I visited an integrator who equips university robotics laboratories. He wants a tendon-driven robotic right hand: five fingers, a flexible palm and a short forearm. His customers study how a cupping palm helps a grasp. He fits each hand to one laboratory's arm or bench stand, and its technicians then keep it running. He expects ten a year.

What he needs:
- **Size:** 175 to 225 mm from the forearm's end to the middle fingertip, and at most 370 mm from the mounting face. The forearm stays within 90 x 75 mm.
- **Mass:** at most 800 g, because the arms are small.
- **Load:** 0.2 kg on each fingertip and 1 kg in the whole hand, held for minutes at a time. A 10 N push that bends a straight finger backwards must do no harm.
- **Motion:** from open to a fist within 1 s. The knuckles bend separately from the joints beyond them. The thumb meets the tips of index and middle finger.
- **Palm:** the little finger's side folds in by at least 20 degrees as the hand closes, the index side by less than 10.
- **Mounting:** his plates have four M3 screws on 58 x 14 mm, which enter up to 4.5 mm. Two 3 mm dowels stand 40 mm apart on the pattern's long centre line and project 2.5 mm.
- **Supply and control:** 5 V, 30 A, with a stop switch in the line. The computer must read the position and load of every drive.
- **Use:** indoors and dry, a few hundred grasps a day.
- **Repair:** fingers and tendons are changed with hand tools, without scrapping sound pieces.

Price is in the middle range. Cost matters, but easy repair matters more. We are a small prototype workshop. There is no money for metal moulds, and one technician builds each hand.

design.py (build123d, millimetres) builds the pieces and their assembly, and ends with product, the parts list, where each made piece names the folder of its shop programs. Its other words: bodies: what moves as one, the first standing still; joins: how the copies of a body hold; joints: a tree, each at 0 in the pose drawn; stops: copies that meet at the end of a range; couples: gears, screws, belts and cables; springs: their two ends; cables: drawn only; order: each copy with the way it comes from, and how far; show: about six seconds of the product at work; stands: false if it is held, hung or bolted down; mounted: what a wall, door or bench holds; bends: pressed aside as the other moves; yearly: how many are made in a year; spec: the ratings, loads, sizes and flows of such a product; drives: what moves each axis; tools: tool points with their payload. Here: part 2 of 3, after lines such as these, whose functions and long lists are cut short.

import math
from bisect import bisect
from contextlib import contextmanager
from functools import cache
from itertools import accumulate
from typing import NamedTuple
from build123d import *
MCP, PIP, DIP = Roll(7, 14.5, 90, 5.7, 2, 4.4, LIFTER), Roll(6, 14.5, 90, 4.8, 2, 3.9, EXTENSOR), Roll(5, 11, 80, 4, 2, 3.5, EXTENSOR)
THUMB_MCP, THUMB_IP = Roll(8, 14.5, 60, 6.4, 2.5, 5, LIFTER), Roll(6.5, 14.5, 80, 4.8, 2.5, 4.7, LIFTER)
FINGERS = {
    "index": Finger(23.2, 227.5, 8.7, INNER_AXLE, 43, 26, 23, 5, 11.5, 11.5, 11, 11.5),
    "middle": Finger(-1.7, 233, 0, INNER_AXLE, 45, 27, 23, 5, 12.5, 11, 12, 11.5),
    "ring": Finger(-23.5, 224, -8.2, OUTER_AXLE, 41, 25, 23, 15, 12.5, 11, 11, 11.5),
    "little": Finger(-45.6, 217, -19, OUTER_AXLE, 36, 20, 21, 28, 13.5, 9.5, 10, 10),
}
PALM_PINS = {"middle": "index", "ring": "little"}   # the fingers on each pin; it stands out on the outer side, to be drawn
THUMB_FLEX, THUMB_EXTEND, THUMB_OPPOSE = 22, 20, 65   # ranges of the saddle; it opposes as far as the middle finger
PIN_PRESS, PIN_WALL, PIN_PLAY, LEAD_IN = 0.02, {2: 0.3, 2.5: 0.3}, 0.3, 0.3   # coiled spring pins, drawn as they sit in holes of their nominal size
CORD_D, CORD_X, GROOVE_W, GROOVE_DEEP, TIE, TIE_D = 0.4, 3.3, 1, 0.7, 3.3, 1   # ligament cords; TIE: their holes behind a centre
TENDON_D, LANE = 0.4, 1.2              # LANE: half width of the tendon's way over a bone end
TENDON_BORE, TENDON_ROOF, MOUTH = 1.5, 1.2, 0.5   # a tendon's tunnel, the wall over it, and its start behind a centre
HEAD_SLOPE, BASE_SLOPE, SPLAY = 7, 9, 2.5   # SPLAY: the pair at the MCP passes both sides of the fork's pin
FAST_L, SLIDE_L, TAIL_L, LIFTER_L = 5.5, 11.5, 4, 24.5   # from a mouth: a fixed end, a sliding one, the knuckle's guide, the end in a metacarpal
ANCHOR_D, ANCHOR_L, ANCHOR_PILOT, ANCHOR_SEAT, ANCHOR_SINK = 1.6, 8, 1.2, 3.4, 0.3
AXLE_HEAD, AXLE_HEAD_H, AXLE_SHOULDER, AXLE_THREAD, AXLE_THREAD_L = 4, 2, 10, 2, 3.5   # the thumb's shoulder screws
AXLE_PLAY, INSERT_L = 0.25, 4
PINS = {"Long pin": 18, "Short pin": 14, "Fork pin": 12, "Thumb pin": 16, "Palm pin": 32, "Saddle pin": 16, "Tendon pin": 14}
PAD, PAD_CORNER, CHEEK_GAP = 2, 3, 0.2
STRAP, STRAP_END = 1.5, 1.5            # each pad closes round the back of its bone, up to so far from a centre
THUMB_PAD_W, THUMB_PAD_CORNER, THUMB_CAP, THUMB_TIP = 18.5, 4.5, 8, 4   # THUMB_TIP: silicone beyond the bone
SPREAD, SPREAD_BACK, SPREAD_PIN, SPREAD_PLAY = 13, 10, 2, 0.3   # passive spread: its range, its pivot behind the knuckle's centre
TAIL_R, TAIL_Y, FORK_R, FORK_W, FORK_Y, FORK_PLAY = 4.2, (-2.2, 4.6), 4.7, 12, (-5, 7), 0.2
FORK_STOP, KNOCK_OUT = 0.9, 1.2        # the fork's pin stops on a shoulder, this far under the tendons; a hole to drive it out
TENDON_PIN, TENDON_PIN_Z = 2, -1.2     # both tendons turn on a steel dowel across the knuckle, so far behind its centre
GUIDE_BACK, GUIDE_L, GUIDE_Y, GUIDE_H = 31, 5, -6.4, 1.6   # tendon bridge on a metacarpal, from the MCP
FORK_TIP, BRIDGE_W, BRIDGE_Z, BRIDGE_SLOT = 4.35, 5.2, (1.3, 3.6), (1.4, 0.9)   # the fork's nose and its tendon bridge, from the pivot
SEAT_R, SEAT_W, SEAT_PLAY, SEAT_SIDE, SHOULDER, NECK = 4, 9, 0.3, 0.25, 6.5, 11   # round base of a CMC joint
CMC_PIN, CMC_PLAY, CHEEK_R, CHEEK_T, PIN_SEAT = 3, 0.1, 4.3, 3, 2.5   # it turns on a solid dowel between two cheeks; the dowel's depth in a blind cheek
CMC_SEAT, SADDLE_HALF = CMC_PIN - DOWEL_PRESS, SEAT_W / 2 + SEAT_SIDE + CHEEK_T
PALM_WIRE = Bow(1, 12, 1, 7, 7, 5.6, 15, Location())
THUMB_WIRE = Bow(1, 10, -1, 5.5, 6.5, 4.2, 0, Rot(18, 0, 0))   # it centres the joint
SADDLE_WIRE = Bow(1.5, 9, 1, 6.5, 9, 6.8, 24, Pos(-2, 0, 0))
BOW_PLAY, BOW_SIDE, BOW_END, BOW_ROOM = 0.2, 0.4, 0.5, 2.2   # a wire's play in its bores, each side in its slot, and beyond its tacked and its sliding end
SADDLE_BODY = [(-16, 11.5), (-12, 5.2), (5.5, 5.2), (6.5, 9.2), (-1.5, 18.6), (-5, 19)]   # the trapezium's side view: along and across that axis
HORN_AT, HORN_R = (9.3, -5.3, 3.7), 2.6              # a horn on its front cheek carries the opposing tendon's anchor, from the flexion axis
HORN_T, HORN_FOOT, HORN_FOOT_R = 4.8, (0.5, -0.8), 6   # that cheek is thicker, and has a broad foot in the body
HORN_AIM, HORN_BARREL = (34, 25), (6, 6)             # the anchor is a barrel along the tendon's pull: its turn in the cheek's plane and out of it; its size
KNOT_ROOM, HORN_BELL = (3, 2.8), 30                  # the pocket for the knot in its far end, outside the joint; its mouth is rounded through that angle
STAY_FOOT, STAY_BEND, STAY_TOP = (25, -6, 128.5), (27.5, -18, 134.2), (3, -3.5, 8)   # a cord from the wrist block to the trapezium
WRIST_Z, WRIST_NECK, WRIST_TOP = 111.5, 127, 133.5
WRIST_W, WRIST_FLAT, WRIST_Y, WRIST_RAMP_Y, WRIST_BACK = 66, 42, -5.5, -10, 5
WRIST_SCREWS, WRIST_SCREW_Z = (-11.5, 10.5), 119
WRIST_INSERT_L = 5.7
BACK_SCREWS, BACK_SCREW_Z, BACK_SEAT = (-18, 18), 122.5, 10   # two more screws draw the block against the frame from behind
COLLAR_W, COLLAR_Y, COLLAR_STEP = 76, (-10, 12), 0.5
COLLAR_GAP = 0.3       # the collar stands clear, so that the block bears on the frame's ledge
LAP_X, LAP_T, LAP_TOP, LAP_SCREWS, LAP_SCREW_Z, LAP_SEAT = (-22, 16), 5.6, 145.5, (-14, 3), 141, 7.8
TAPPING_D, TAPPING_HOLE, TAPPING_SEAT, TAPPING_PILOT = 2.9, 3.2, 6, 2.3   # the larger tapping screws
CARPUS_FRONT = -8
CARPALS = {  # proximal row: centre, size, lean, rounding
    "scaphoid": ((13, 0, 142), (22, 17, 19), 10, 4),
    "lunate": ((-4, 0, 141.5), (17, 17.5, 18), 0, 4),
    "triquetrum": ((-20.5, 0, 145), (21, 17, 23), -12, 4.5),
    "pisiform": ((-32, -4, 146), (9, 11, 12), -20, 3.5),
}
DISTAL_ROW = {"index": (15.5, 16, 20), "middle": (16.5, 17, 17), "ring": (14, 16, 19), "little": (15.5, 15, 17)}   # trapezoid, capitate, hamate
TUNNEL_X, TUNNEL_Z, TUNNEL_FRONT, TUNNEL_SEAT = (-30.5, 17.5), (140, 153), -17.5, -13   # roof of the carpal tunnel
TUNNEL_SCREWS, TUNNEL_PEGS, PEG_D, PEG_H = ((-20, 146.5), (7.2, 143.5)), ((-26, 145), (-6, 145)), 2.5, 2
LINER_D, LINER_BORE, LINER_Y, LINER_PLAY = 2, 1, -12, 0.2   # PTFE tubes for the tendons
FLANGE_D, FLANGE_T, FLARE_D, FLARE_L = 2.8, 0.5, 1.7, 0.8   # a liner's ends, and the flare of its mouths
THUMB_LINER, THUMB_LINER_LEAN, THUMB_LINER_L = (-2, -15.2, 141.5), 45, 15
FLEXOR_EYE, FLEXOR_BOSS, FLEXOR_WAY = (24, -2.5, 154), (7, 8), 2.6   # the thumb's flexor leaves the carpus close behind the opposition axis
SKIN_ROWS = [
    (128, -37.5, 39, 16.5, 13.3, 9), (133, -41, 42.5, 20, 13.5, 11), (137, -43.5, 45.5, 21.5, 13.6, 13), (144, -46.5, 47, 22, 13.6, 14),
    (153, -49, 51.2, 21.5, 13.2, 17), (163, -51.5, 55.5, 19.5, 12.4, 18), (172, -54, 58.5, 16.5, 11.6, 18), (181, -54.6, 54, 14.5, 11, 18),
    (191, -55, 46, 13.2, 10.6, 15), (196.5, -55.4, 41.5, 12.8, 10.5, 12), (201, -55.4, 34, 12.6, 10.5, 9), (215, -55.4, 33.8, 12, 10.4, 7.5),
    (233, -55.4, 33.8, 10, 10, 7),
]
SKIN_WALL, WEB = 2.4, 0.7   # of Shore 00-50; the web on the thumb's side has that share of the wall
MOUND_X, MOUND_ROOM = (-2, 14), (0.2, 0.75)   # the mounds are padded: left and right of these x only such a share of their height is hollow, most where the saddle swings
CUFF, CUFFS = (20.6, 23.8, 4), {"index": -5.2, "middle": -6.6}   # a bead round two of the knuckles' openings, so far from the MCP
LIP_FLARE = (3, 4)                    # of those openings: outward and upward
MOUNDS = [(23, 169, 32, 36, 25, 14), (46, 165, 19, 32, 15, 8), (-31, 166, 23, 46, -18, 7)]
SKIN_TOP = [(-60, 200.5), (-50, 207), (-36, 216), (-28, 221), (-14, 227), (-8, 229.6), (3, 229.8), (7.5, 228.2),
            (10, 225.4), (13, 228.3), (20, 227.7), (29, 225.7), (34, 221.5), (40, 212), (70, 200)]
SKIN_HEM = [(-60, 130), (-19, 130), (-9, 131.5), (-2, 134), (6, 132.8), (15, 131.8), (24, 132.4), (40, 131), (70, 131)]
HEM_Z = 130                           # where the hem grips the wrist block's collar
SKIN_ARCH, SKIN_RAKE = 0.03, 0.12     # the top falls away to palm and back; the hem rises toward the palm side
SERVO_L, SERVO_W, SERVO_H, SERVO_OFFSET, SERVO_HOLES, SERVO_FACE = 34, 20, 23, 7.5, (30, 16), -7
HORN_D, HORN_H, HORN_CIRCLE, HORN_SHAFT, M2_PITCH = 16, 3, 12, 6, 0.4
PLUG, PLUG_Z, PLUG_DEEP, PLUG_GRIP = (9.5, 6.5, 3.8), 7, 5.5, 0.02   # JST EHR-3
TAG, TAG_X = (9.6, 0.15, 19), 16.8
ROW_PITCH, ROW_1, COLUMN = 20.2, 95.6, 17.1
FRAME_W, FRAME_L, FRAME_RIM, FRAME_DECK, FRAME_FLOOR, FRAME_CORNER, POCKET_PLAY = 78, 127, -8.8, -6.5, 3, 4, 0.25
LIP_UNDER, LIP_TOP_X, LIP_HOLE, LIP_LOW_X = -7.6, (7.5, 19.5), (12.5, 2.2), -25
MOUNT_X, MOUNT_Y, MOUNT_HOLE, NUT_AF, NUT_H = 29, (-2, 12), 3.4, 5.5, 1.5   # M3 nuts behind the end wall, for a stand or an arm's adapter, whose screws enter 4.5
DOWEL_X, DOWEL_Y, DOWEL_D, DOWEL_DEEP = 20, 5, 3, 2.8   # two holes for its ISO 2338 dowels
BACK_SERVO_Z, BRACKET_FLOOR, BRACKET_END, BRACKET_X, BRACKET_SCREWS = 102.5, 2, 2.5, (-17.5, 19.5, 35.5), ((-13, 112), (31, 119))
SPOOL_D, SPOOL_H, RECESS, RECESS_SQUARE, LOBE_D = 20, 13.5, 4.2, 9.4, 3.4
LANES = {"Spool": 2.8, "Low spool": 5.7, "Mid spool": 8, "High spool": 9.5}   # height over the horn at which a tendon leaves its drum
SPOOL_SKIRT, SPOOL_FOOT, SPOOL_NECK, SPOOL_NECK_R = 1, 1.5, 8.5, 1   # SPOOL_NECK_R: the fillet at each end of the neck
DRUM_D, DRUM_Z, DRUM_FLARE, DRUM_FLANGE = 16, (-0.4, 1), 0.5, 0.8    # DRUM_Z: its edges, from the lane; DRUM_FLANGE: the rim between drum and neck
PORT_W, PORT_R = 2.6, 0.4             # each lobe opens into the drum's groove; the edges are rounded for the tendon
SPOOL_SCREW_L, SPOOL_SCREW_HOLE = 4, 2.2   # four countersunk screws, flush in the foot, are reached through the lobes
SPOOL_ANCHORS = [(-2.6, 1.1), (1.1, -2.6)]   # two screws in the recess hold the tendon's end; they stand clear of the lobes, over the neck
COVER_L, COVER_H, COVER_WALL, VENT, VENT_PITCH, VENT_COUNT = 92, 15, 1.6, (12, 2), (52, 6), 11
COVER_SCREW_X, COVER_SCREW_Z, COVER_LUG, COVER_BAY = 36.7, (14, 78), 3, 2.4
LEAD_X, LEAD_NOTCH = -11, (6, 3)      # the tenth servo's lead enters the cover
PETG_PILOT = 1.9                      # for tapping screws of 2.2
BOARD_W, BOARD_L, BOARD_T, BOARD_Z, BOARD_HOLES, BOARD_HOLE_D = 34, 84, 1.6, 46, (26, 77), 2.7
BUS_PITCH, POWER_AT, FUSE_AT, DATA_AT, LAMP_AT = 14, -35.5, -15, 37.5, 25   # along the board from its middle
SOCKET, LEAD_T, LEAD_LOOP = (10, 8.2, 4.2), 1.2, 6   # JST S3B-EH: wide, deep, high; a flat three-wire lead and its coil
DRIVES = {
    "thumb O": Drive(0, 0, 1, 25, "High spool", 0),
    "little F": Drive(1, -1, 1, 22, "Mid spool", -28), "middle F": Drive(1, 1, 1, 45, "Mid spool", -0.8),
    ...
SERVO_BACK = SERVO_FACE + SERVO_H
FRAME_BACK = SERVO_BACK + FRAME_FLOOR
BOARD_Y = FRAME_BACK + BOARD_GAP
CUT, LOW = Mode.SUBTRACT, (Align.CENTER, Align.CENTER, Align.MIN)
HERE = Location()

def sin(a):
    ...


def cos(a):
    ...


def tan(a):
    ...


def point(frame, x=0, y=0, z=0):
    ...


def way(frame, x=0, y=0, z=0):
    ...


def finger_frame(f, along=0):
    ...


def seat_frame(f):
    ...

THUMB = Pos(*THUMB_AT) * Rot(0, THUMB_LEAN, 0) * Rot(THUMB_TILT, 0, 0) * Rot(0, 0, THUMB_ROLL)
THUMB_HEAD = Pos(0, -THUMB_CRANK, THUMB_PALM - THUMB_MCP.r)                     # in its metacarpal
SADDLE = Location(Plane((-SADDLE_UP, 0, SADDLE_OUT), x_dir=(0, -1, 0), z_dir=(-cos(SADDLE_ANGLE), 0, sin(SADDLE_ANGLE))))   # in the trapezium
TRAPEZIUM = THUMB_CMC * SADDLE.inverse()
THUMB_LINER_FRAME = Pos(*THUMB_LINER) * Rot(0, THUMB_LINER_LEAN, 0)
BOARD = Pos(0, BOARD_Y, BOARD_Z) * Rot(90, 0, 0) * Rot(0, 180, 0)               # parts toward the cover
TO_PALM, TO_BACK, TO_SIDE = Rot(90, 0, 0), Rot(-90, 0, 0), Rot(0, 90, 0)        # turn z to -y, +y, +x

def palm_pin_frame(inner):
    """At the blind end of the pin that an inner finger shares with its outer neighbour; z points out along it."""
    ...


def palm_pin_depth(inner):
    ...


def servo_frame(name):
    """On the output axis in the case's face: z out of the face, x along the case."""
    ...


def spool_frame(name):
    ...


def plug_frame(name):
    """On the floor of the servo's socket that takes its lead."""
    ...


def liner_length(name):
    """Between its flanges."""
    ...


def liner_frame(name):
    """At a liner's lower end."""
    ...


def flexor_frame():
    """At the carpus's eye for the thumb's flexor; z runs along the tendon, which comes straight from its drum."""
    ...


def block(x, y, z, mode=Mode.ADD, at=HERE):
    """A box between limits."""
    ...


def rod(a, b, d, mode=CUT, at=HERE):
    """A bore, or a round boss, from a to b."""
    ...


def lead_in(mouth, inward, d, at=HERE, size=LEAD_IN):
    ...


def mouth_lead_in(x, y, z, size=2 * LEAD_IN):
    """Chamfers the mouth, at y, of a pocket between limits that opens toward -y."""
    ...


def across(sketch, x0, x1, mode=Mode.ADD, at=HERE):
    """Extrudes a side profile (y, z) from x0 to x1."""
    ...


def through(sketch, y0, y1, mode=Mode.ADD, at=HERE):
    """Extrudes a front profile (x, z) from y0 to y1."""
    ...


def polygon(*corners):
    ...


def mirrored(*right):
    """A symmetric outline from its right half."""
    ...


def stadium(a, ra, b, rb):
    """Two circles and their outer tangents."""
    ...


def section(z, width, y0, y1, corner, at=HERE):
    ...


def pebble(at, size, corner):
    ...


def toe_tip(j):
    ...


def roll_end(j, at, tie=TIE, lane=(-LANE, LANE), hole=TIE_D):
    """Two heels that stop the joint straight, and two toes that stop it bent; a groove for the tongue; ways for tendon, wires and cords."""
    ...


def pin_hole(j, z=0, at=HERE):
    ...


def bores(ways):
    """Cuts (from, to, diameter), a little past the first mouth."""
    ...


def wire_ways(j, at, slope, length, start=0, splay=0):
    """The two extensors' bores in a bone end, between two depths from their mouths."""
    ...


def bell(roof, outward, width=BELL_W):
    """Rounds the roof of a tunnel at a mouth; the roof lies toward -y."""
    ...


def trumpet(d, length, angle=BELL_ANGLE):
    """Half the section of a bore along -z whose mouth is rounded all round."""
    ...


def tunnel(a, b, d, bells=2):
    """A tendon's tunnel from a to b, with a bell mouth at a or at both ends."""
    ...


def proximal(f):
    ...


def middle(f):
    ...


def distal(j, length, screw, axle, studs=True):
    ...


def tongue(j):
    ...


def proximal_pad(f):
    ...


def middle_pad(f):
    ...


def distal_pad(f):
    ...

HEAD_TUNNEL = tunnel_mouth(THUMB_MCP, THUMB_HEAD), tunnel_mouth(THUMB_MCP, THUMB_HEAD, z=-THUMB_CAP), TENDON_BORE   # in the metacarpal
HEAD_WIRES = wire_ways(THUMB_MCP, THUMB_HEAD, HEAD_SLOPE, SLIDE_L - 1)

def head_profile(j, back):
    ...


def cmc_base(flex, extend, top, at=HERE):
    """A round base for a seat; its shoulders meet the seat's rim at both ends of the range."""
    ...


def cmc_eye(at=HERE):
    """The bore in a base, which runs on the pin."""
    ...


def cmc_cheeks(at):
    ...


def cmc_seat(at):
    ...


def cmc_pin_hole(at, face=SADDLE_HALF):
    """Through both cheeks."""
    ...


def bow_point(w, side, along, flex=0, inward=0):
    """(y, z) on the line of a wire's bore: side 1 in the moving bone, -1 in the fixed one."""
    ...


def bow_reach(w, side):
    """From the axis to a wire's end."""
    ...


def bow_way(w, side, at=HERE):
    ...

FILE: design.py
def bow_room(w, side, flex, at=HERE, back=14):
    """A wire's blind bore, and the slot in which it bends past the pin."""
    half, r = (w.preset + flex) / 2, (w.d + BOW_PLAY) / 2 + 0.1
    hub = w.behind / cos(half) - (w.free + w.behind * tan(half)) * tan(half / 2) - r
    mouth, far = bow_point(w, side, w.free, inward=r), bow_point(w, -side, w.free, flex, r)
    slot = polygon(mouth, (hub * cos(flex / 2), -side * hub * sin(flex / 2)), far, (back, far[1]), bow_point(w, side, w.free, inward=w.behind - back))
    across(slot, -w.d / 2 - BOW_SIDE, w.d / 2 + BOW_SIDE, CUT, at * w.at)
    bores([bow_way(w, side, at)])


def metacarpal_wires(f):
    """The MCP's strands slide in these."""
    return wire_ways(MCP, Pos(0, 0, f.palm - MCP.r), HEAD_SLOPE, LIFTER_L + 0.5, SPREAD_BACK + TAIL_R + 0.4 - MCP.strand.mouth, SPLAY)


def metacarpal(f):
    skew, pivot, guide = Rot(0, -f.skew, 0), f.palm - MCP.r - SPREAD_BACK, f.palm - GUIDE_BACK
    root, w, bow = pivot - TAIL_R - 0.4, FORK_W / 2, NECK * sin(f.skew) / 2
    nose = pivot + (FORK_R - w * sin(SPREAD)) / cos(SPREAD)   # the fork's nose is a shallow roof: the stops of the spread
    mouth, end, bore = bow_way(PALM_WIRE, 1, skew)
    with BuildPart() as p:
        cmc_base(f.cup, 0, 5.5, skew)
        loft([section(4.5, SEAT_W - 0.4, -5.4, 6, 1.5, skew), section(NECK, 8.6 + abs(bow), -5, 5.9, 2.4, Pos(-bow, 0, 0)),
              section(root - 14, 9.2 + abs(bow), -4.6, 5.7, 2.4, Pos(-bow / 2, 0, 0)), section(root - 7, 10.4, -4.7, 6, 2.4),
              section(root - 2, FORK_W - 0.4, FORK_Y[0] + 0.2, FORK_Y[1] - 0.2, 1.2)], ruled=True)
        rod(mouth, end + (end - mouth).normalized() * 1.2, bore + 2.2, Mode.ADD)   # a rib, where a slanting wire nears the bone's side
        through(mirrored((w, root - 3), (w, nose), ((FORK_R - FORK_TIP * cos(SPREAD)) / sin(SPREAD), pivot + FORK_TIP)), *FORK_Y)
        block((-10, 10), (TAIL_Y[0] - FORK_PLAY, TAIL_Y[1] + FORK_PLAY), (root, f.palm), CUT)
        extrude(section(guide - GUIDE_L / 2, 5.4, GUIDE_Y - 2.1, -2, 1.2), amount=GUIDE_L)
        extrude(section(guide - GUIDE_L, 2 * LANE, GUIDE_Y - GUIDE_H / 2, GUIDE_Y + GUIDE_H / 2, 0.3), amount=2 * GUIDE_L, mode=CUT)
        bell(Vector(0, GUIDE_Y - GUIDE_H / 2, guide - GUIDE_L / 2), Vector(0, 0, -1), 2 * LANE - 0.4)
        # A second bridge, beyond the pivot: through it the tendons' pull centres the spread and can't buckle it
        extrude(section(pivot + BRIDGE_Z[0], BRIDGE_W, -MCP.r, FORK_Y[0] + 1, 0.8), amount=BRIDGE_Z[1] - BRIDGE_Z[0])
        block((-BRIDGE_SLOT[0] / 2, BRIDGE_SLOT[0] / 2), (FORK_Y[0] - BRIDGE_SLOT[1], FORK_Y[0]), (pivot, f.palm), CUT)
        bores(metacarpal_wires(f))
        bow_room(PALM_WIRE, 1, f.cup, skew)
        cmc_eye(skew)
        rod((0, FORK_Y[0] + FORK_STOP, pivot), (0, 10, pivot), SPREAD_PIN)
        rod((0, FORK_Y[0] - 0.5, pivot), (0, 0, pivot), KNOCK_OUT)
        lead_in((0, FORK_Y[1], pivot), (0, -1, 0), SPREAD_PIN)
    return p.part


@cache
def make_thumb_metacarpal():
    j = THUMB_MCP
    with BuildPart() as p:
        cmc_base(THUMB_FLEX, THUMB_EXTEND, 5.5)
        loft([section(4.5, SEAT_W - 0.4, -5.6, 5.6, 1.5), section(10, SEAT_W - 0.2, -5.6, 5.4, 2.4), section(0.5 - THUMB_CAP, 10.4, -4.6, j.r - 0.8, 2.4, THUMB_HEAD)],
             ruled=True)
        across(head_profile(j, THUMB_CAP), -j.width / 2, j.width / 2, at=THUMB_HEAD)
        roll_end(j, THUMB_HEAD)
        tunnel(*HEAD_TUNNEL)
        bores(HEAD_WIRES)
        bow_room(THUMB_WIRE, 1, THUMB_FLEX)
        cmc_eye()
        pin_hole(j, at=THUMB_HEAD)
    return p.part


HORN_FACE = SADDLE_HALF - CHEEK_T + HORN_T
HORN_EYE = Pos(*HORN_AT) * Rot(180 - HORN_AIM[0], 0, 0) * Rot(0, HORN_AIM[1], 0) * Pos(0, 0, HORN_BARREL[1] / 2)   # at the barrel's mouth, z toward the liner
KNOT_FLOOR = KNOT_ROOM[1] - HORN_BARREL[1]


@cache
def make_trapezium():
    """The thumb's saddle: it swings in the carpus to oppose the thumb, and carries the metacarpal's seat across that axis."""
    w, (x0, z0), (x1, z1) = SADDLE_HALF, *SADDLE_BODY[3:5]
    ridge, eye = Location(Plane((x0, 0, z0), x_dir=(x0 - x1, 0, z0 - z1), z_dir=(z1 - z0, 0, x0 - x1))), SADDLE * HORN_EYE
    with BuildPart() as p:
        through(polygon(*SADDLE_BODY), -w, w)
        across(polygon((-2.2, 5.2), (SHOULDER, 5.2), (w, 8), (w, 15), (4.5, 20), (-3, 20), (-w, 15), (-w, 12.5), (-3, 7)), -20, 20, Mode.INTERSECT)   # it tapers to the base
        for side, flat in ((-1, 2), (1, 4.5)):   # its outer edges are bevelled under the skin
            across(polygon((side * flat, 0.1), (side * (w + 1), 0.1), (side * (w + 1), -0.6 * (w + 1 - flat))), -20, 20, CUT, ridge)
        cmc_base(THUMB_OPPOSE, 0, 8)
        cmc_cheeks(SADDLE)
        cmc_seat(SADDLE)
        with BuildPart() as horn:
            across(stadium(HORN_FOOT, HORN_FOOT_R, HORN_AT[1:], HORN_R), w - CHEEK_T, HORN_FACE, at=SADDLE)
            chamfer([edge for face in horn.faces().sort_by(SortBy.AREA)[-2:] for edge in face.edges()], LEAD_IN)
        with BuildPart() as barrel:
            rod((0, 0, 0), (0, 0, -HORN_BARREL[1]), HORN_BARREL[0], Mode.ADD, eye)
            chamfer(barrel.edges().filter_by(GeomType.CIRCLE), 2 * LEAD_IN)
        cmc_pin_hole(SADDLE, HORN_FACE)
        rod((0, 0, KNOT_FLOOR), (0, 0, -HORN_BARREL[1] - 2), KNOT_ROOM[0], at=eye)
        revolve(eye * trumpet(TIE_D, HORN_BARREL[1], HORN_BELL), Axis(eye.position, way(eye, z=1)), mode=CUT)
        rod(Vector(STAY_TOP) - Vector(0, 2, 0), Vector(STAY_TOP) + Vector(0, 1.5, 0), TIE_D)
        bow_room(THUMB_WIRE, -1, THUMB_FLEX, SADDLE)
        bow_room(SADDLE_WIRE, 1, THUMB_OPPOSE)
        cmc_eye()
    return p.part


# ---------------------------------------------------------------- carpus and wrist
@cache
def make_carpus():
    """Seven carpal bones grown together, with five seats. Index and middle finger share one pin, ring and little finger the other."""
    eye, (boss_d, boss_l) = flexor_frame(), FLEXOR_BOSS
    with BuildPart() as p:
        for centre, size, lean, corner in CARPALS.values():
            add(pebble(Pos(*centre) * Rot(0, lean, 0), size, corner))
        for name, size in DISTAL_ROW.items():
            add(pebble(seat_frame(FINGERS[name]) * Pos(0, 0, -size[2] / 2), size, 1.4))
            cmc_cheeks(seat_frame(FINGERS[name]))
        add(pebble(TRAPEZIUM * Pos(0, 0, -6.5), (2 * SADDLE_HALF + 0.4, 15, 13), 1))
        cmc_cheeks(TRAPEZIUM)
        add(pebble(eye * Pos(-2, 0, -boss_l), (boss_d + 4, boss_d, 2 * boss_l), 1.2))
        rod((0, 0, -1), (0, 0, PIN_SEAT + 1), 2 * CHEEK_R - 0.2, Mode.ADD, palm_pin_frame("ring") * Pos(0, 0, -1))
        block((-60, 60), (-30, 30), (100, WRIST_TOP), CUT)
        block((LAP_X[0] - 0.2, LAP_X[1] + 0.2), (WRIST_BACK, 20), (100, LAP_TOP + 0.2), CUT)
        block((TUNNEL_X[0] - 0.2, TUNNEL_X[1] + 0.2), (-20, CARPUS_FRONT), (WRIST_TOP - 1, TUNNEL_Z[1] + 1), CUT)
        for f in FINGERS.values():
            cmc_seat(seat_frame(f))
            bow_room(PALM_WIRE, -1, f.cup, seat_frame(f))
        for inner in PALM_PINS:
            rod((0, 0, 0), (0, 0, PINS["Palm pin"]), CMC_SEAT, at=palm_pin_frame(inner))
            lead_in((0, 0, palm_pin_depth(inner)), (0, 0, -1), CMC_SEAT, palm_pin_frame(inner))
        cmc_seat(TRAPEZIUM)
        cmc_pin_hole(TRAPEZIUM)
        bow_room(SADDLE_WIRE, -1, THUMB_OPPOSE, TRAPEZIUM, back=9)
        revolve(eye * trumpet(TENDON_BORE, boss_l + 1), Axis(eye.position, way(eye, z=1)), mode=CUT)
        rod((0, 0, -boss_l), (0, 0, -30), FLEXOR_WAY, at=eye)
        for x in LAP_SCREWS:
            rod((x, WRIST_BACK, LAP_SCREW_Z), (x, -6.2, LAP_SCREW_Z), TAPPING_PILOT)
        for x, z in TUNNEL_SCREWS:
            rod((x, CARPUS_FRONT - 1, z), (x, 0.5, z), 1.7)
        for x, z in TUNNEL_PEGS:
            rod((x, CARPUS_FRONT - 1, z), (x, CARPUS_FRONT + PEG_H + 0.5, z), PEG_D + 0.3)
            lead_in((x, CARPUS_FRONT, z), (0, 1, 0), PEG_D + 0.3)
    return p.part


@cache
def make_tunnel_roof():
    """The roof of the carpal tunnel: nine liners hold the tendons on the palm side of the CMC joints."""
    (x0, x1), (z0, z1) = TUNNEL_X, TUNNEL_Z
    with BuildPart() as p:
        with BuildSketch(Plane.XY.offset(z0)) as s:
            Polygon((x0, CARPUS_FRONT), (x0, LINER_Y - 1.5), (x0 + 9, TUNNEL_FRONT), (x1 - 4, TUNNEL_FRONT), (x1, LINER_Y - 1.5), (x1, CARPUS_FRONT), align=None)
            fillet(s.vertices().filter_by(lambda v: v.Y < CARPUS_FRONT - 1), 2)
        extrude(amount=z1 - z0, dir=(0, 0, 1))
        for x, z in TUNNEL_PEGS:
            rod((x, CARPUS_FRONT, z), (x, CARPUS_FRONT + PEG_H, z), PEG_D, Mode.ADD)
        for name in DRIVES:
            rod((0, 0, 0), (0, 0, liner_length(name)), LINER_D + LINER_PLAY, at=liner_frame(name))
            lead_in((0, 0, liner_length(name)), (0, 0, -1), LINER_D + LINER_PLAY, liner_frame(name), LEAD_IN / 2)
        for z in ((-10, 0), (THUMB_LINER_L, THUMB_LINER_L + 10)):   # seats for the slanting liner's flanges
            block((-FLANGE_D / 2 - 0.4, FLANGE_D / 2 + 0.4), (-5, FLANGE_D / 2 + 0.1), z, CUT, THUMB_LINER_FRAME)
        for x, z in TUNNEL_SCREWS:
            rod((x, 0, z), (x, -20, z), 2.4)
            rod((x, TUNNEL_SEAT, z), (x, -20, z), 4.6)
    return p.part


def liner(length):
    """Both ends are flared and flanged with a hot cone, the second in place."""
    with BuildPart() as p:
        Cylinder(LINER_D / 2, length, align=LOW)
        with Locations((0, 0, -FLANGE_T), (0, 0, length)):
            Cylinder(FLANGE_D / 2, FLANGE_T, align=LOW)
        rod((0, 0, -1), (0, 0, length + 1), LINER_BORE)
        with Locations(Pos(0, 0, -FLANGE_T), Pos(0, 0, length + FLANGE_T) * Rot(180, 0, 0)):
            Cone(FLARE_D / 2, LINER_BORE / 2, FLARE_L, align=LOW, mode=CUT)
    return p.part


@cache
def make_liner():
    return liner(liner_length("index F"))


def make_thumb_liner():
    return liner(liner_length("thumb O"))


def flexor_slot():
    """The way of the thumb's flexor, open to the back."""
    block((-FLEXOR_WAY / 2, FLEXOR_WAY / 2), (-FLEXOR_WAY / 2, 20), (-60, 0), CUT, flexor_frame())


@cache
def make_wrist_block():
    w, flat, collar = WRIST_W / 2, WRIST_FLAT / 2, WRIST_NECK + COLLAR_GAP
    with BuildSketch() as trough:
        with BuildLine():
            TangentArc((flat, WRIST_Y), (w - 1, WRIST_RAMP_Y), tangent=(1, 0))
            Polyline((w - 1, WRIST_RAMP_Y), (w - 1, -20), (1 - w, -20), (1 - w, WRIST_RAMP_Y))
            TangentArc((-flat, WRIST_Y), (1 - w, WRIST_RAMP_Y), tangent=(-1, 0))
            Line((-flat, WRIST_Y), (flat, WRIST_Y))
        make_face()
    with BuildPart() as p:
        block((-w, w), (WRIST_RAMP_Y, WRIST_BACK), (WRIST_Z, collar))
        chamfer(p.faces().sort_by(Axis.Y)[-1].edges().filter_by(Axis.Z), 2 * LEAD_IN)
        with BuildPart():   # the collar, over which the skin's hem is stretched
            extrude(section(collar, COLLAR_W, *COLLAR_Y, 3), amount=WRIST_TOP - collar)
            extrude(Face(skin_section(HEM_Z, SKIN_WALL)).moved(Pos(0, 0, collar - HEM_Z)), amount=WRIST_TOP - collar, dir=(0, 0, 1), mode=Mode.INTERSECT)
        extrude(Pos(0, 0, WRIST_Z) * trough.sketch, amount=collar - WRIST_Z, dir=(0, 0, 1), mode=CUT)
        extrude(Pos(0, -COLLAR_STEP, collar) * trough.sketch, amount=WRIST_TOP - collar, dir=(0, 0, 1), mode=CUT)
        block(LAP_X, (WRIST_BACK, WRIST_BACK + LAP_T), (WRIST_TOP, LAP_TOP))
        for x in WRIST_SCREWS:
            rod((x, -20, WRIST_SCREW_Z), (x, 20, WRIST_SCREW_Z), 2.9)
        for x in BACK_SCREWS:
            rod((x, WRIST_BACK, BACK_SCREW_Z), (x, WRIST_Y + 1.5, BACK_SCREW_Z), TAPPING_PILOT)
        rod(Vector(STAY_FOOT) - Vector(0, 3, 0), Vector(STAY_FOOT) + Vector(0, 5, 0), TIE_D + 0.4)
        flexor_slot()
        for x in LAP_SCREWS:
            rod((x, 0, LAP_SCREW_Z), (x, 20, LAP_SCREW_Z), TAPPING_HOLE)
            rod((x, LAP_SEAT, LAP_SCREW_Z), (x, 20, LAP_SCREW_Z), TAPPING_SEAT)
    return p.part


# ---------------------------------------------------------------- palm skin
def skin_row(z):
    """The row at z, on curves through the given rows that never overshoot them."""
    k = min(max(bisect([r[0] for r in SKIN_ROWS], z) - 1, 0), len(SKIN_ROWS) - 2)
    rate = lambda i: [(v - u) / (SKIN_ROWS[i + 1][0] - SKIN_ROWS[i][0]) for u, v in zip(SKIN_ROWS[i], SKIN_ROWS[i + 1])]
    slope = lambda i: [2 * p * q / (p + q) if p * q > 0 else 0 for p, q in zip(rate(max(i - 1, 0)), rate(min(i, len(SKIN_ROWS) - 2)))]
    h = SKIN_ROWS[k + 1][0] - SKIN_ROWS[k][0]
    t = (z - SKIN_ROWS[k][0]) / h
    return [(1 + 2 * t) * (1 - t) ** 2 * a + t * (1 - t) ** 2 * h * p + t * t * (3 - 2 * t) * b + t * t * (t - 1) * h * q
            for a, b, p, q in zip(SKIN_ROWS[k], SKIN_ROWS[k + 1], slope(k), slope(k + 1))]


def mounds(x, z):
    rise = 0
    for x0, z0, a, b, lean, height in MOUNDS:
        u, v = (x - x0) * cos(lean) - (z - z0) * sin(lean), (x - x0) * sin(lean) + (z - z0) * cos(lean)
        rise += height * max(0, 1 - (u / a) ** 2 - (v / b) ** 2) ** 1.5
    return rise


def ease(x, x0, x1):
    t = min(max((x - x0) / (x1 - x0), 0), 1)
    return t * t * (3 - 2 * t)


def seam_y(x):
    """The skin's widest line, which comes forward with the thumb."""
    return -1 - 15 * ease(x, 22, 56)

def skin_section(z, wall):
    _, left, right, palm, back, edge = skin_row(z)
    steep = [math.hypot(1, (a - b) / 4) for a, b in zip(skin_row(z + 2), skin_row(z - 2))]
    left, right, edge = left + wall * steep[1], right - WEB * wall * steep[2], edge - wall
    halves = []
    for side in (-1, 1):
        fine = []
        for k in range(201):
            x = (left + right) / 2 + side * (right - left) / 2 * cos(0.9 * k)
            full = (1 - max(0, 1 - min(x - left, right - x) / edge) ** 2.4) ** (1 / 2.4) if 0 < k < 200 else 0
            hollow = MOUND_ROOM[0] + (MOUND_ROOM[1] - MOUND_ROOM[0]) * ease(x, *MOUND_X) if wall else 1
            face = wall * steep[3] - palm - hollow * mounds(x, z) if side < 0 else back - wall
            fine.append(Vector(x, seam_y(x) + (face - seam_y(x)) * full, z))
        run = [0, *accumulate((b - a).length for a, b in zip(fine, fine[1:]))]
        for k in range(24):
            i = bisect(run, s := run[-1] * k / 24) - 1
            halves.append(fine[i] + (fine[i + 1] - fine[i]) * ((s - run[i]) / (run[i + 1] - run[i])))
    return Wire([Edge.make_spline(halves[36:] + halves[:36], periodic=True, parameters=list(range(49)))])


def skin_roof(drop):
    """All that lies above the skin's upper edge."""
    with BuildPart() as p:
        for y in (-24, -12, 0, 12, 24):
            with BuildSketch(Plane.XZ.offset(-y)):
                with BuildLine():
                    edge = Spline([(x, z - drop - SKIN_ARCH * y * y) for x, z in SKIN_TOP])
                    Polyline(edge @ 1, (SKIN_TOP[-1][0], 260), (SKIN_TOP[0][0], 260), edge @ 0)
                make_face()
        loft()
    return p.part


@cache
def skin_form(wall=0.0):
    """The outside of the skin, or with a wall the room in it, from below the hem to its top."""
    z0, z1 = SKIN_ROWS[0][0], SKIN_ROWS[-1][0]
    with BuildPart() as p:
        add(Solid.make_loft([skin_section(z0 + (z1 - z0) * k / 25, wall) for k in range(26)]))
        add(skin_roof(1.2 * wall), mode=CUT)
        if not wall:
            for name, z in CUFFS.items():
                with BuildPart() as cuff:
                    extrude(section(z - CUFF[2] / 2, CUFF[0], -CUFF[1] / 2, CUFF[1] / 2, 2 * PAD_CORNER, finger_frame(FINGERS[name])), amount=CUFF[2])
                    fillet([edge for face in cuff.faces().sort_by(SortBy.AREA)[-2:] for edge in face.edges()], 0.4 * CUFF[2])
    return p.part


@cache
def skin_hem():
    """All that lies below the skin's lower edge."""
    with BuildPart() as p:
        with BuildSketch(Plane.XZ.offset(50)):
            with BuildLine():
                edge = Spline([(x, z + 45 * SKIN_RAKE) for x, z in SKIN_HEM])
                Polyline(edge @ 1, (SKIN_HEM[-1][0], 110), (SKIN_HEM[0][0], 110), edge @ 0)
            make_face()
        extrude(amount=66, dir=(0, 1, -SKIN_RAKE))
    return p.part


@cache
def skin_openings():
    """Four for the knuckles and one for the thumb. A knuckle's flares toward the palm side, so that the closing toes don't nip its lip."""
    crown, toe_z = toe_tip(MCP)
    rows = (-17, -MCP.r), (-13, crown), (toe_z - MCP.r, crown), (toe_z - MCP.r + LIP_FLARE[1], crown - LIP_FLARE[0]), (5, crown - LIP_FLARE[0])
    with BuildPart() as p:
        for f in FINGERS.values():
            loft([section(z, MCP.width + 0.6, y - 0.3, MCP.r + 0.3, 0.8, finger_frame(f)) for z, y in rows], ruled=True)
        extrude(section(-THUMB_MCP.r - THUMB_CAP - 1, THUMB_PAD_W + 0.4, -THUMB_MCP.r - PAD - 0.2, THUMB_MCP.r + STRAP + 0.2, PAD_CORNER + 0.2, THUMB), amount=30)
    return p.part


@cache
def make_palm_skin():
    with BuildPart() as p:
        add(skin_form())
        add(skin_hem(), mode=CUT)
        add(skin_form(SKIN_WALL), mode=CUT)
        add(skin_openings(), mode=CUT)
    return p.part


# ---------------------------------------------------------------- forearm
def case_screws(name):
    """Under the heads of its screws, in two of the four case holes, across a diagonal."""
    return [servo_frame(name) * Pos(SERVO_OFFSET + side * SERVO_HOLES[0] / 2, side * SERVO_HOLES[1] / 2, -SERVO_H - FRAME_FLOOR) * Rot(180, 0, 0) for side in (-1, 1)]


def servo_holes(name):
    """In the wall behind a servo: for its screws and its plug."""
    for seat in case_screws(name):
        rod((0, 0, 0), (0, 0, -FRAME_FLOOR - 0.1), 2.3, at=seat)
    block((-5.6, 5.6), (-2.6, 2.6), (-PLUG_DEEP - FRAME_FLOOR - 0.1, 0.1 - PLUG_DEEP), CUT, plug_frame(name))


COVER_SCREWS = [(side * COVER_SCREW_X, z) for z in COVER_SCREW_Z for side in (-1, 1)]
BOARD_SCREWS = [(a * BOARD_HOLES[0] / 2, b * BOARD_HOLES[1] / 2) for a in (-1, 1) for b in (-1, 1)]
MOUNTS = [(side * MOUNT_X, y) for y in MOUNT_Y for side in (-1, 1)]
END_WALL = ROW_1 - 4 * ROW_PITCH - SERVO_W / 2 - POCKET_PLAY
NUT_Z = END_WALL - NUT_H - 0.1


def pointed_hole(x, y, d, depth):
    """In the frame's end, pointed toward the palm side so that it prints without support."""
    with BuildSketch() as s:
        with Locations((x, y)):
            Circle(d / 2)
            Polygon(*[(r * sin(a), -r * cos(a)) for r, a in ((d / 2, 50), (d / 2, -50), (d / 2 / cos(50), 0))], align=None)
    extrude(s.sketch, amount=depth, dir=(0, 0, 1), mode=CUT)


@cache
def make_forearm_frame():
    half, top = COLUMN + SERVO_L / 2 + POCKET_PLAY, SERVO_L / 2 + POCKET_PLAY
    row = lambda k, side: ROW_1 - k * ROW_PITCH + side * (SERVO_W / 2 + POCKET_PLAY)
    with BuildPart() as p:
        block((-FRAME_W / 2, FRAME_W / 2), (FRAME_RIM, FRAME_BACK), (0, FRAME_L))
        fillet(p.edges().filter_by(Axis.Y).group_by(Axis.Z)[0], FRAME_CORNER)
        chamfer(p.edges().filter_by(Axis.Y).group_by(Axis.Z)[-1], 1)
        fillet(p.faces().sort_by(Axis.Y)[0].edges(), 1.2)
        block((-half, half), (-20, FRAME_DECK), (row(4, -1), WRIST_Z), CUT)
        block((-half, half), (-20, SERVO_BACK), (row(4, -1), row(1, 1)), CUT)
        block((-top, top), (-20, SERVO_BACK), (row(1, 1), row(0, 1)), CUT)
        block((-WRIST_W / 2 - 0.2, WRIST_W / 2 + 0.2), (-20, WRIST_BACK), (WRIST_Z, FRAME_L), CUT)   # the block stands on this ledge, which takes the tendons' pull
        mouth_lead_in((-half, half), FRAME_RIM, (row(4, -1), row(1, 1)))
        mouth_lead_in((0.6 - half, half - 0.6), FRAME_DECK, (row(1, -1), row(1, 1)))
        mouth_lead_in((-top, top), FRAME_DECK, (row(1, 1), row(0, 1)))
        # Two lips reach over the ends of the first and the last servo
        block(LIP_TOP_X, (FRAME_RIM, LIP_UNDER), (row(1, 1) + 1, WRIST_Z - 0.6))
        block((top, LIP_TOP_X[1]), (LIP_UNDER, FRAME_DECK), (row(1, 1) + 1, WRIST_Z - 0.6))
        block(LIP_TOP_X, (LIP_UNDER, FRAME_DECK), (row(0, 1), WRIST_Z - 0.6))
        rod((LIP_HOLE[0], -20, ROW_1), (LIP_HOLE[0], 0, ROW_1), LIP_HOLE[1])
        block((-half - 1, LIP_LOW_X), (FRAME_RIM, LIP_UNDER), (row(4, -1) - 1, row(4, 1) - 0.6))
        for name in DRIVES:
            servo_holes(name)
        for x in WRIST_SCREWS:
            rod((x, WRIST_BACK, WRIST_SCREW_Z), (x, WRIST_BACK + WRIST_INSERT_L + 1.5, WRIST_SCREW_Z), 3.5)
        for x in BACK_SCREWS:
            rod((x, WRIST_BACK, BACK_SCREW_Z), (x, FRAME_BACK, BACK_SCREW_Z), TAPPING_HOLE)
            with Locations(Pos(x, BACK_SEAT, BACK_SCREW_Z) * TO_BACK):
                Cylinder(TAPPING_SEAT / 2, FRAME_BACK - BACK_SEAT, align=LOW, mode=CUT)
        for x, z in COVER_SCREWS:
            rod((x, FRAME_BACK, z), (x, FRAME_BACK - 8, z), PETG_PILOT)
        for x, z in BRACKET_SCREWS:
            rod((x, FRAME_BACK, z), (x, FRAME_BACK - 9, z), 0.85 * TAPPING_D)
        flexor_slot()
        for x, y in MOUNTS:
            pointed_hole(x, y, MOUNT_HOLE, END_WALL)
            with BuildSketch(Plane.XY.offset(NUT_Z)):   # the nuts are pressed in, and the servos stand behind them
                with Locations((x, y)):
                    RegularPolygon(NUT_AF / 2 - PIN_PRESS, 6, major_radius=False, rotation=30)
            extrude(amount=END_WALL - NUT_Z, mode=CUT)
        for x in (-DOWEL_X, DOWEL_X):
            rod((x, DOWEL_Y, 0), (x, DOWEL_Y, DOWEL_DEEP), DOWEL_D)
            lead_in((x, DOWEL_Y, 0), (0, 0, 1), DOWEL_D)
    return p.part


@cache
def make_servo_bracket():
    """A corner tray for the tenth servo. Its end wall takes the tendon's pull.."""
    servo = servo_frame("thumb F")
    (x0, x1, x2), floor, top = BRACKET_X, FRAME_BACK + BRACKET_FLOOR, FRAME_BACK + BRACKET_FLOOR + SERVO_W
    wall, z0, z1 = servo.position.X - SERVO_H, *(point(servo, SERVO_OFFSET + side * SERVO_L / 2).Z for side in (-1, 1))
    wing = BACK_SERVO_Z + SPOOL_D / 2 + 1
    with BuildSketch() as plan:
        Polygon((x0, z0), (x1, z0), (x1, wing), (x2, wing), (x2, z1), (x1, z1), (x1, z1 + BRACKET_END), (wall - FRAME_FLOOR, z1 + BRACKET_END),
                (wall - FRAME_FLOOR, z1), (x0, z1), align=None)
        fillet(plan.vertices().filter_by(lambda v: v.X < x0 + 1 or v.X > x2 - 1), 3)
    with BuildPart() as p:
        through(plan.sketch, FRAME_BACK, floor)
        block((wall - FRAME_FLOOR, wall), (floor, top + 1), (z0 - 0.5, z1 + BRACKET_END))
        block((wall, servo.position.X), (floor, top + 1), (z1 + 0.1, z1 + BRACKET_END))
        chamfer(p.faces().sort_by(Axis.Y)[-1].edges(), 2 * LEAD_IN)
        servo_holes("thumb F")
        for x, z in BRACKET_SCREWS:
            rod((x, FRAME_BACK, z), (x, floor, z), TAPPING_HOLE)
        rod((0, 0, 0), (0, 0, BRACKET_FLOOR), 4.6, at=case_screws("thumb O")[1])   # over the head of a screw
    return p.part


@cache
def make_back_cover():
    """A tray over the back of the frame."""
    back, w = FRAME_BACK + COVER_H, FRAME_W / 2
    with BuildPart() as p:
        block((-w, w), (FRAME_BACK, back), (0, COVER_L))
        fillet(p.edges().filter_by(Axis.Y), FRAME_CORNER)
        chamfer(p.faces().sort_by(Axis.Y)[-1].edges(), 1)
        with BuildSketch(Plane.XZ.offset(-FRAME_BACK)):
            with Locations((0, COVER_L / 2)):
                RectangleRounded(FRAME_W - 2 * COVER_WALL, COVER_L - 2 * COVER_WALL, FRAME_CORNER - COVER_WALL)
            with Locations(*COVER_SCREWS):
                Circle(COVER_BAY + COVER_WALL, mode=CUT)
        extrude(amount=COVER_WALL - COVER_H, mode=CUT)
        for x, z in COVER_SCREWS:
            rod((x, FRAME_BACK, z), (x, back, z), 2.5)
            through(stadium((x, z), COVER_BAY, (1.2 * x, z), COVER_BAY), FRAME_BACK + COVER_LUG, back, CUT)
        for x, y in BOARD_SCREWS:
            rod((x, y, BOARD_T), (x, y, back - BOARD_Y - 1), 5.4, Mode.ADD, BOARD)
            rod((x, y, BOARD_T), (x, y, BOARD_T + 6), PETG_PILOT, at=BOARD)
        block((-3.4, 3.4), (POWER_AT - 5.9, POWER_AT + 5.9), (0, 20), CUT, BOARD)   # XT30 supply plug
        block((-4.5, 4.5), (FUSE_AT - 13, FUSE_AT + 13), (0, 20), CUT, BOARD)   # the 5 x 20 fuse is changed from outside
        block((-8, 8), (DATA_AT - 7, DATA_AT + 5), (0, 20), CUT, BOARD)         # JST EH plug of the USB adapter, with room for two fingertips
        rod((0, LAMP_AT, 0), (0, LAMP_AT, 20), 2.5, at=BOARD)
        block((LEAD_X - LEAD_NOTCH[0] / 2, LEAD_X + LEAD_NOTCH[0] / 2), (FRAME_BACK, FRAME_BACK + LEAD_NOTCH[1] + BRACKET_FLOOR), (COVER_L - 2 * COVER_WALL, COVER_L), CUT)
        with Locations(BOARD * Pos(0, 0, back - BOARD_Y)):
            with GridLocations(*VENT_PITCH, 2, VENT_COUNT):
                Box(*VENT, 4 * COVER_WALL, mode=CUT)
    return p.part


@cache
def make_hub_board():
    with BuildPart() as p:
        with BuildSketch():
            RectangleRounded(BOARD_W, BOARD_L, 2)
            with Locations(*BOARD_SCREWS):
                Circle(BOARD_HOLE_D / 2, mode=CUT)
        extrude(amount=BOARD_T)
    return p.part


def spool(lane, necked=True):
    floor, (low, high) = SPOOL_H - RECESS, (lane + z for z in DRUM_Z)
    r, drum, pilot, neck = SPOOL_D / 2, DRUM_D / 2, HORN_D / 2 + 0.15, SPOOL_NECK / 2
    with BuildSketch() as recess:
        Rectangle(RECESS_SQUARE, RECESS_SQUARE, rotation=45)
        with PolarLocations(HORN_CIRCLE / 2, 4):
            Circle(LOBE_D / 2)
        fillet(recess.vertices().filter_by(lambda v: min(abs(v.X), abs(v.Y)) > 0.5), 2)
    with BuildSketch() as core:
        Circle(drum)
        with PolarLocations(drum, 4):
            Rectangle(DRUM_D - HORN_CIRCLE, PORT_W, mode=CUT)
        fillet(core.vertices().filter_by(lambda v: math.hypot(v.X, v.Y) > drum - 0.1), PORT_R)
    with BuildPart() as p:
        with BuildSketch(Plane.XZ) as side:
            Polygon((0, 0), (pilot, 0), (pilot, 0.3 - SPOOL_SKIRT), (pilot + 0.3, -SPOOL_SKIRT), (r - 0.6, -SPOOL_SKIRT), (r, 0.6 - SPOOL_SKIRT), (r, low - DRUM_FLARE),
                    (drum, low), (HORN_CIRCLE / 2, low), (HORN_CIRCLE / 2, high), (drum, high), (r, high + DRUM_FLARE), (r, SPOOL_H - 0.5), (r - 0.5, SPOOL_H), (0, SPOOL_H), align=None)
            if necked:
                with Locations((neck, SPOOL_FOOT)):
                    Rectangle(r, low - DRUM_FLARE - DRUM_FLANGE - SPOOL_FOOT, align=Align.MIN, mode=CUT)
                fillet(side.vertices().filter_by(lambda v: abs(v.X - neck) < 0.1), SPOOL_NECK_R)
        revolve(axis=Axis.Z)
        extrude(Pos(0, 0, low) * core.sketch, amount=high - low)
        extrude(Pos(0, 0, floor) * recess.sketch, amount=RECESS, mode=CUT)
        with Locations((0, 0, floor)):
            with PolarLocations(HORN_CIRCLE / 2, 4):
                Hole(LOBE_D / 2, floor - SPOOL_FOOT)
            with Locations(*SPOOL_ANCHORS):
                Hole(ANCHOR_PILOT / 2)
        with Locations((0, 0, SPOOL_FOOT)):
            with PolarLocations(HORN_CIRCLE / 2, 4):
                CounterSinkHole(SPOOL_SCREW_HOLE / 2, LOBE_D / 2, counter_sink_angle=90)
    return p.part


@cache
def make_spool():
    """For the last row and the back servo, which no tendon passes."""
    return spool(LANES["Spool"], necked=False)


@cache
def make_low_spool():
    return spool(LANES["Low spool"])


@cache
def make_mid_spool():
    return spool(LANES["Mid spool"])


@cache
def make_high_spool():
    return spool(LANES["High spool"])


# ---------------------------------------------------------------- bought pieces
@cache
def make_servo_case():
    with BuildPart() as p:
        with Locations((SERVO_OFFSET, 0, -SERVO_H / 2)):
            Box(SERVO_L, SERVO_W, SERVO_H)
        fillet(p.edges().filter_by(Axis.Z), 1)
        chamfer(p.faces().sort_by(Axis.Z)[-1].edges(), 0.3)
        rod((0, 0, 0), (0, 0, -6), HORN_SHAFT + 0.1)
        for a in (-1, 1):
            with Locations((SERVO_OFFSET, a * PLUG_Z, -SERVO_H)):
                Box(PLUG[0], PLUG[2], PLUG_DEEP, align=LOW, mode=CUT)
            for b in (-1, 1):
                x, y = SERVO_OFFSET + a * SERVO_HOLES[0] / 2, b * SERVO_HOLES[1] / 2
                rod((x, y, 0), (x, y, -SERVO_H), 1.6)
                rod((x, y, 0), (x, y, -0.6), 2.6)
    return p.part


@cache
def make_servo_horn():
    """Its origin is on the face that takes the spool."""
    with BuildPart() as p:
        rod((0, 0, 0), (0, 0, 0.1 - HORN_H), HORN_D, Mode.ADD)
        rod((0, 0, 0), (0, 0, -HORN_H - 5.9), HORN_SHAFT, Mode.ADD)
        with PolarLocations(HORN_CIRCLE / 2, 4):
            Cylinder(0.8, 2 * HORN_H, mode=CUT)
    return p.part


def screw(d, length, head, high, tip, socket=0.0, dome=0.3):
    """A screw below z = 0 with its head above; a hexagon socket, or else a cross recess."""
    with BuildPart() as p:
        with BuildSketch(Plane.XZ):
            with BuildLine():
                crown, rim = (head * (1 - dome) / 2, high), (head / 2, high - min(head * dome / 2, 0.85 * high))
                Polyline(crown, (0, high), (0, -length), (tip[0] / 2, -length), (d / 2, tip[1] - length), (d / 2, 0), (head / 2, 0), rim)
                TangentArc(rim, crown, tangent=(-0.3, 1))
            make_face()
        revolve(axis=Axis.Z)
        with BuildSketch(Plane.XY.offset(high)):
            if socket:
                RegularPolygon(socket / 2, 6, major_radius=False)
            else:
                Rectangle(0.55 * head, 0.13 * head)
                Rectangle(0.13 * head, 0.55 * head)
        extrude(amount=-0.6 * high, mode=CUT)
    return p.part


def tapping(d, length):
    return screw(d, length, 1.9 * d, 0.83 * d, (0.2 * d, 0.8 * d))


def pin(d, length, bore=0.0, end=0.0):
    """A pin, wire or tube from z = 0 upward."""
    with BuildPart() as p:
        Cylinder(d / 2, length, align=LOW)
        if end:
            chamfer(p.edges().filter_by(GeomType.CIRCLE), end)
        if bore:
            Cylinder(bore / 2, length, align=LOW, mode=CUT)
    return p.part


def spring_pin(d, length):
    return pin(d + PIN_PRESS, length, bore=d - 2 * PIN_WALL[d], end=0.2)


def dowel(d, length):
    return pin(d, length, end=0.1 * d)


def insert(d, length):
    with BuildPart() as p:
        rod((0, 0, 0), (0, 0, -length), d + 1, Mode.ADD)
        rod((0, 0, 0), (0, 0, -length), d)
    return p.part


def bow(w):
    """Drawn as it sits, about its joint's axis."""
    with BuildPart() as p:
        with BuildLine(Plane.YZ) as path:
            ends, mouths = [bow_point(w, side, bow_reach(w, side)) for side in (-1, 1)], [bow_point(w, side, w.free) for side in (-1, 1)]
            if w.preset:
                leg = Line(ends[0], mouths[0])
                TangentArc(*mouths, tangent=leg % 1)
                Line(mouths[1], ends[1])
            else:
                Line(*ends)
        with BuildSketch(Plane(path.wire() @ 0, z_dir=path.wire() % 0)):
            Circle(w.d / 2)
        sweep(path=path.wire())
    return p.part


@cache
def make_thumb_axle():
    with BuildPart() as p:
        add(screw(THUMB_IP.axle, AXLE_SHOULDER, AXLE_HEAD, AXLE_HEAD_H, (THUMB_IP.axle - 0.4, 0.2), socket=2, dome=0.1))
        rod((0, 0, -AXLE_SHOULDER), (0, 0, -AXLE_SHOULDER - AXLE_THREAD_L), AXLE_THREAD, Mode.ADD)
    return p.part


@cache
def make_tag():
    with BuildPart() as p:
        Box(TAG[0], TAG[2], TAG[1], align=LOW)
    return p.part


@cache
def make_bus_plug():
    """JST EHR-3; its face is on z = 0 and its wires leave toward -z."""
    with BuildPart() as p:
        block((-PLUG[0] / 2, PLUG[0] / 2), (-PLUG[2] / 2 - PLUG_GRIP, PLUG[2] / 2 + PLUG_GRIP), (-PLUG[1], 0))
        with Locations((0, 0, -PLUG[1])):
            with GridLocations(2.5, 0, 3, 1):
                Box(1.8, 2.2, 3, mode=CUT)
    return p.part


@cache
def make_bus_socket():
    """JST S3B-EH: it lies on the board at z = 0, with its mouth at y = 0 facing +y."""
    with BuildPart() as p:
        block((-SOCKET[0] / 2, SOCKET[0] / 2), (-SOCKET[1], 0), (0, SOCKET[2]))
        block((-PLUG[0] / 2, PLUG[0] / 2), (-PLUG_DEEP, 0), ((SOCKET[2] - PLUG[2]) / 2, (SOCKET[2] + PLUG[2]) / 2), CUT)
    return p.part


@cache
def make_anchor_screw():
    return tapping(ANCHOR_D, ANCHOR_L)


@cache
def make_case_screw():
    return tapping(2, 8)


@cache
def make_cover_screw():
    return tapping(2.2, 9.5)


@cache
def make_board_screw():
    return tapping(2.2, 6.5)


@cache
def make_carpus_screw():
    return tapping(TAPPING_D, 13)


@cache
def make_bracket_screw():
    return tapping(TAPPING_D, 9.5)


@cache
def make_spool_screw():
    """Countersunk at 90 degrees; its origin is on top of the head."""
    d, head, rim, tip = 2, 3, 0.2, (1.4, 0.4)
    with BuildPart() as p:
        with BuildSketch(Plane.XZ):
            Polygon((0, 0), (0, -SPOOL_SCREW_L), (tip[0] / 2, -SPOOL_SCREW_L), (d / 2, tip[1] - SPOOL_SCREW_L), (d / 2, (d - head) / 2 - rim), (head / 2, -rim), (head / 2, 0), align=None)
        revolve(axis=Axis.Z)
        with BuildSketch():
            Rectangle(0.55 * head, 0.13 * head)
            Rectangle(0.13 * head, 0.55 * head)
        extrude(amount=-0.2 * head, mode=CUT)
    return p.part


@cache
def make_wrist_screw():
    return screw(2.5, 16, 4.7, 1.4, (1.9, 0.3), socket=1.5, dome=0.6)


@cache
def make_wrist_insert():
    return insert(2.5, WRIST_INSERT_L)


@cache
def make_axle_insert():
    return insert(AXLE_THREAD, INSERT_L)


@cache
def make_mount_nut():
    with BuildPart() as p:
        with BuildSketch():
            RegularPolygon(NUT_AF / 2, 6, major_radius=False)
            Circle(1.5, mode=CUT)
        extrude(amount=NUT_H)
    return p.part


@cache
def make_long_pin():
    return spring_pin(MCP.axle, PINS["Long pin"])


@cache
def make_short_pin():
    return spring_pin(DIP.axle, PINS["Short pin"])


@cache
def make_fork_pin():
    return spring_pin(SPREAD_PIN, PINS["Fork pin"])


@cache
def make_thumb_pin():
    return spring_pin(THUMB_MCP.axle, PINS["Thumb pin"])


@cache
def make_palm_pin():
    return dowel(CMC_PIN, PINS["Palm pin"])


@cache
def make_saddle_pin():
    return dowel(CMC_PIN, PINS["Saddle pin"])


@cache
def make_tendon_pin():
    return dowel(TENDON_PIN, PINS["Tendon pin"])


@cache
def make_palm_wire():
    return bow(PALM_WIRE)


def make_thumb_wire():
    return bow(THUMB_WIRE)


def make_saddle_wire():
    return bow(SADDLE_WIRE)


# ---------------------------------------------------------------- the fingers' own pieces
def make_index_metacarpal():
    return metacarpal(FINGERS["index"])


def make_index_proximal():
    return proximal(FINGERS["index"])


def make_index_middle():
    return middle(FINGERS["index"])


def make_index_proximal_pad():
    return proximal_pad(FINGERS["index"])


def make_index_middle_pad():
    return middle_pad(FINGERS["index"])


def make_middle_metacarpal():
    return metacarpal(FINGERS["middle"])


def make_middle_proximal():
    return proximal(FINGERS["middle"])


def make_middle_middle():
    return middle(FINGERS["middle"])


def make_middle_proximal_pad():
    return proximal_pad(FINGERS["middle"])


def make_middle_middle_pad():
    return middle_pad(FINGERS["middle"])


def make_ring_metacarpal():
    return metacarpal(FINGERS["ring"])


def make_ring_proximal():
    return proximal(FINGERS["ring"])


def make_ring_middle():
    return middle(FINGERS["ring"])


def make_ring_proximal_pad():
    return proximal_pad(FINGERS["ring"])


def make_ring_middle_pad():
    return middle_pad(FINGERS["ring"])


def make_little_metacarpal():
    return metacarpal(FINGERS["little"])


def make_little_proximal():
    return proximal(FINGERS["little"])


def make_little_middle():
    return middle(FINGERS["little"])


def make_little_proximal_pad():
    return proximal_pad(FINGERS["little"])


def make_little_middle_pad():
    return middle_pad(FINGERS["little"])


@cache
def make_finger_distal():
    """Index, middle and ring finger share it."""
    return distal(DIP, FINGERS["middle"].distal, FINGERS["middle"].distal_screw, pin_hole)


@cache
def make_finger_distal_pad():
    return distal_pad(FINGERS["middle"])


def make_little_distal():
    return distal(DIP, FINGERS["little"].distal, FINGERS["little"].distal_screw, pin_hole)


def make_little_distal_pad():
    return distal_pad(FINGERS["little"])


@cache
def make_mcp_tongue():
    return tongue(MCP)


@cache
def make_pip_tongue():
    return tongue(PIP)


@cache
def make_dip_tongue():
    return tongue(DIP)


@cache
def make_thumb_mcp_tongue():
    return tongue(THUMB_MCP)


@cache
def make_thumb_ip_tongue():
    return tongue(THUMB_IP)


# ---------------------------------------------------------------- where each copy stands, and what it moves with
COPIES, JOINS, JOINTS, COUPLES, STOPS, SPRINGS, BENDS, CABLES, ORDER = {}, [], [], [], [], [], [], [], []
SERVO_OF, TIPS, DRIVEN = {}, {}, []
ARM = "forearm"
UP, FRONT, BACK = (0, 0, 1), (0, -1, 0), (0, 1, 0)


def copy(piece, body, place=HERE):
    COPIES.setdefault(piece, []).append((body, place))
    return f"{piece}-{len(COPIES[piece])}"


def places(piece):
    return [place for _, place in COPIES[piece]]


def put(copies, side=None, travel=0, **more):
    ORDER.append({"put": copies if isinstance(copies, list) else [copies], **({"from": list(side), "travel": travel} if travel else {}), **more})
    return copies


@contextmanager
def aside(name):
    """What is put within is built on the bench first, as a group."""
    start = len(ORDER)
    yield
    ORDER[start:] = [{"group": name, "steps": ORDER[start:]}]


def hinge(name, on, moves, frame, axis=(1, 0, 0), **more):
    JOINTS.append({"name": name, "type": "hinge", "on": on, "moves": moves, "at": list(frame.position), "axis": list(way(frame, *axis)), **more})


def on(body, frame, at, heading=(0, 0, 1)):
    """A point of a cable."""
    return [body, list(point(frame, *at)), list(way(frame, *heading))]


def straight(body, frame, a, b):
    """A cable's two points at the ends of a bore."""
    return [on(body, frame, end, b - a) for end in (a, b)]


def fit_servo(name, slide=0):
    """Case, tag, screws and plug. A servo under a lip slides there from the next row."""
    at, body = servo_frame(name), name + " spool"
    out, behind = way(at, z=1), way(at, z=-1)
    case, horn = SERVO_OF[name] = copy("Servo case", ARM, at), copy("Servo horn", body, spool_frame(name))
    tag = copy("Tag", ARM, at * Pos(TAG_X, 0, 0))
    if slide:
        put([case, horn], path=[[0, 0, slide], list(out * 30)])
        put(tag, path=[list(out * 0.1), [0, 0, slide], list(out * 5)])
    else:
        put([case, horn], out, 30)
        put(tag, out, 5)
    put([copy("Case screw", ARM, seat) for seat in case_screws(name)], behind, 10)
    JOINS.extend([[tag, case, "glue"], [put(copy("Bus plug", ARM, plug_frame(name)), behind, 12), case, "press"]])   # a keyed plug, held by its friction ribs
    hinge(body, ARM, body, spool_frame(name), UP)
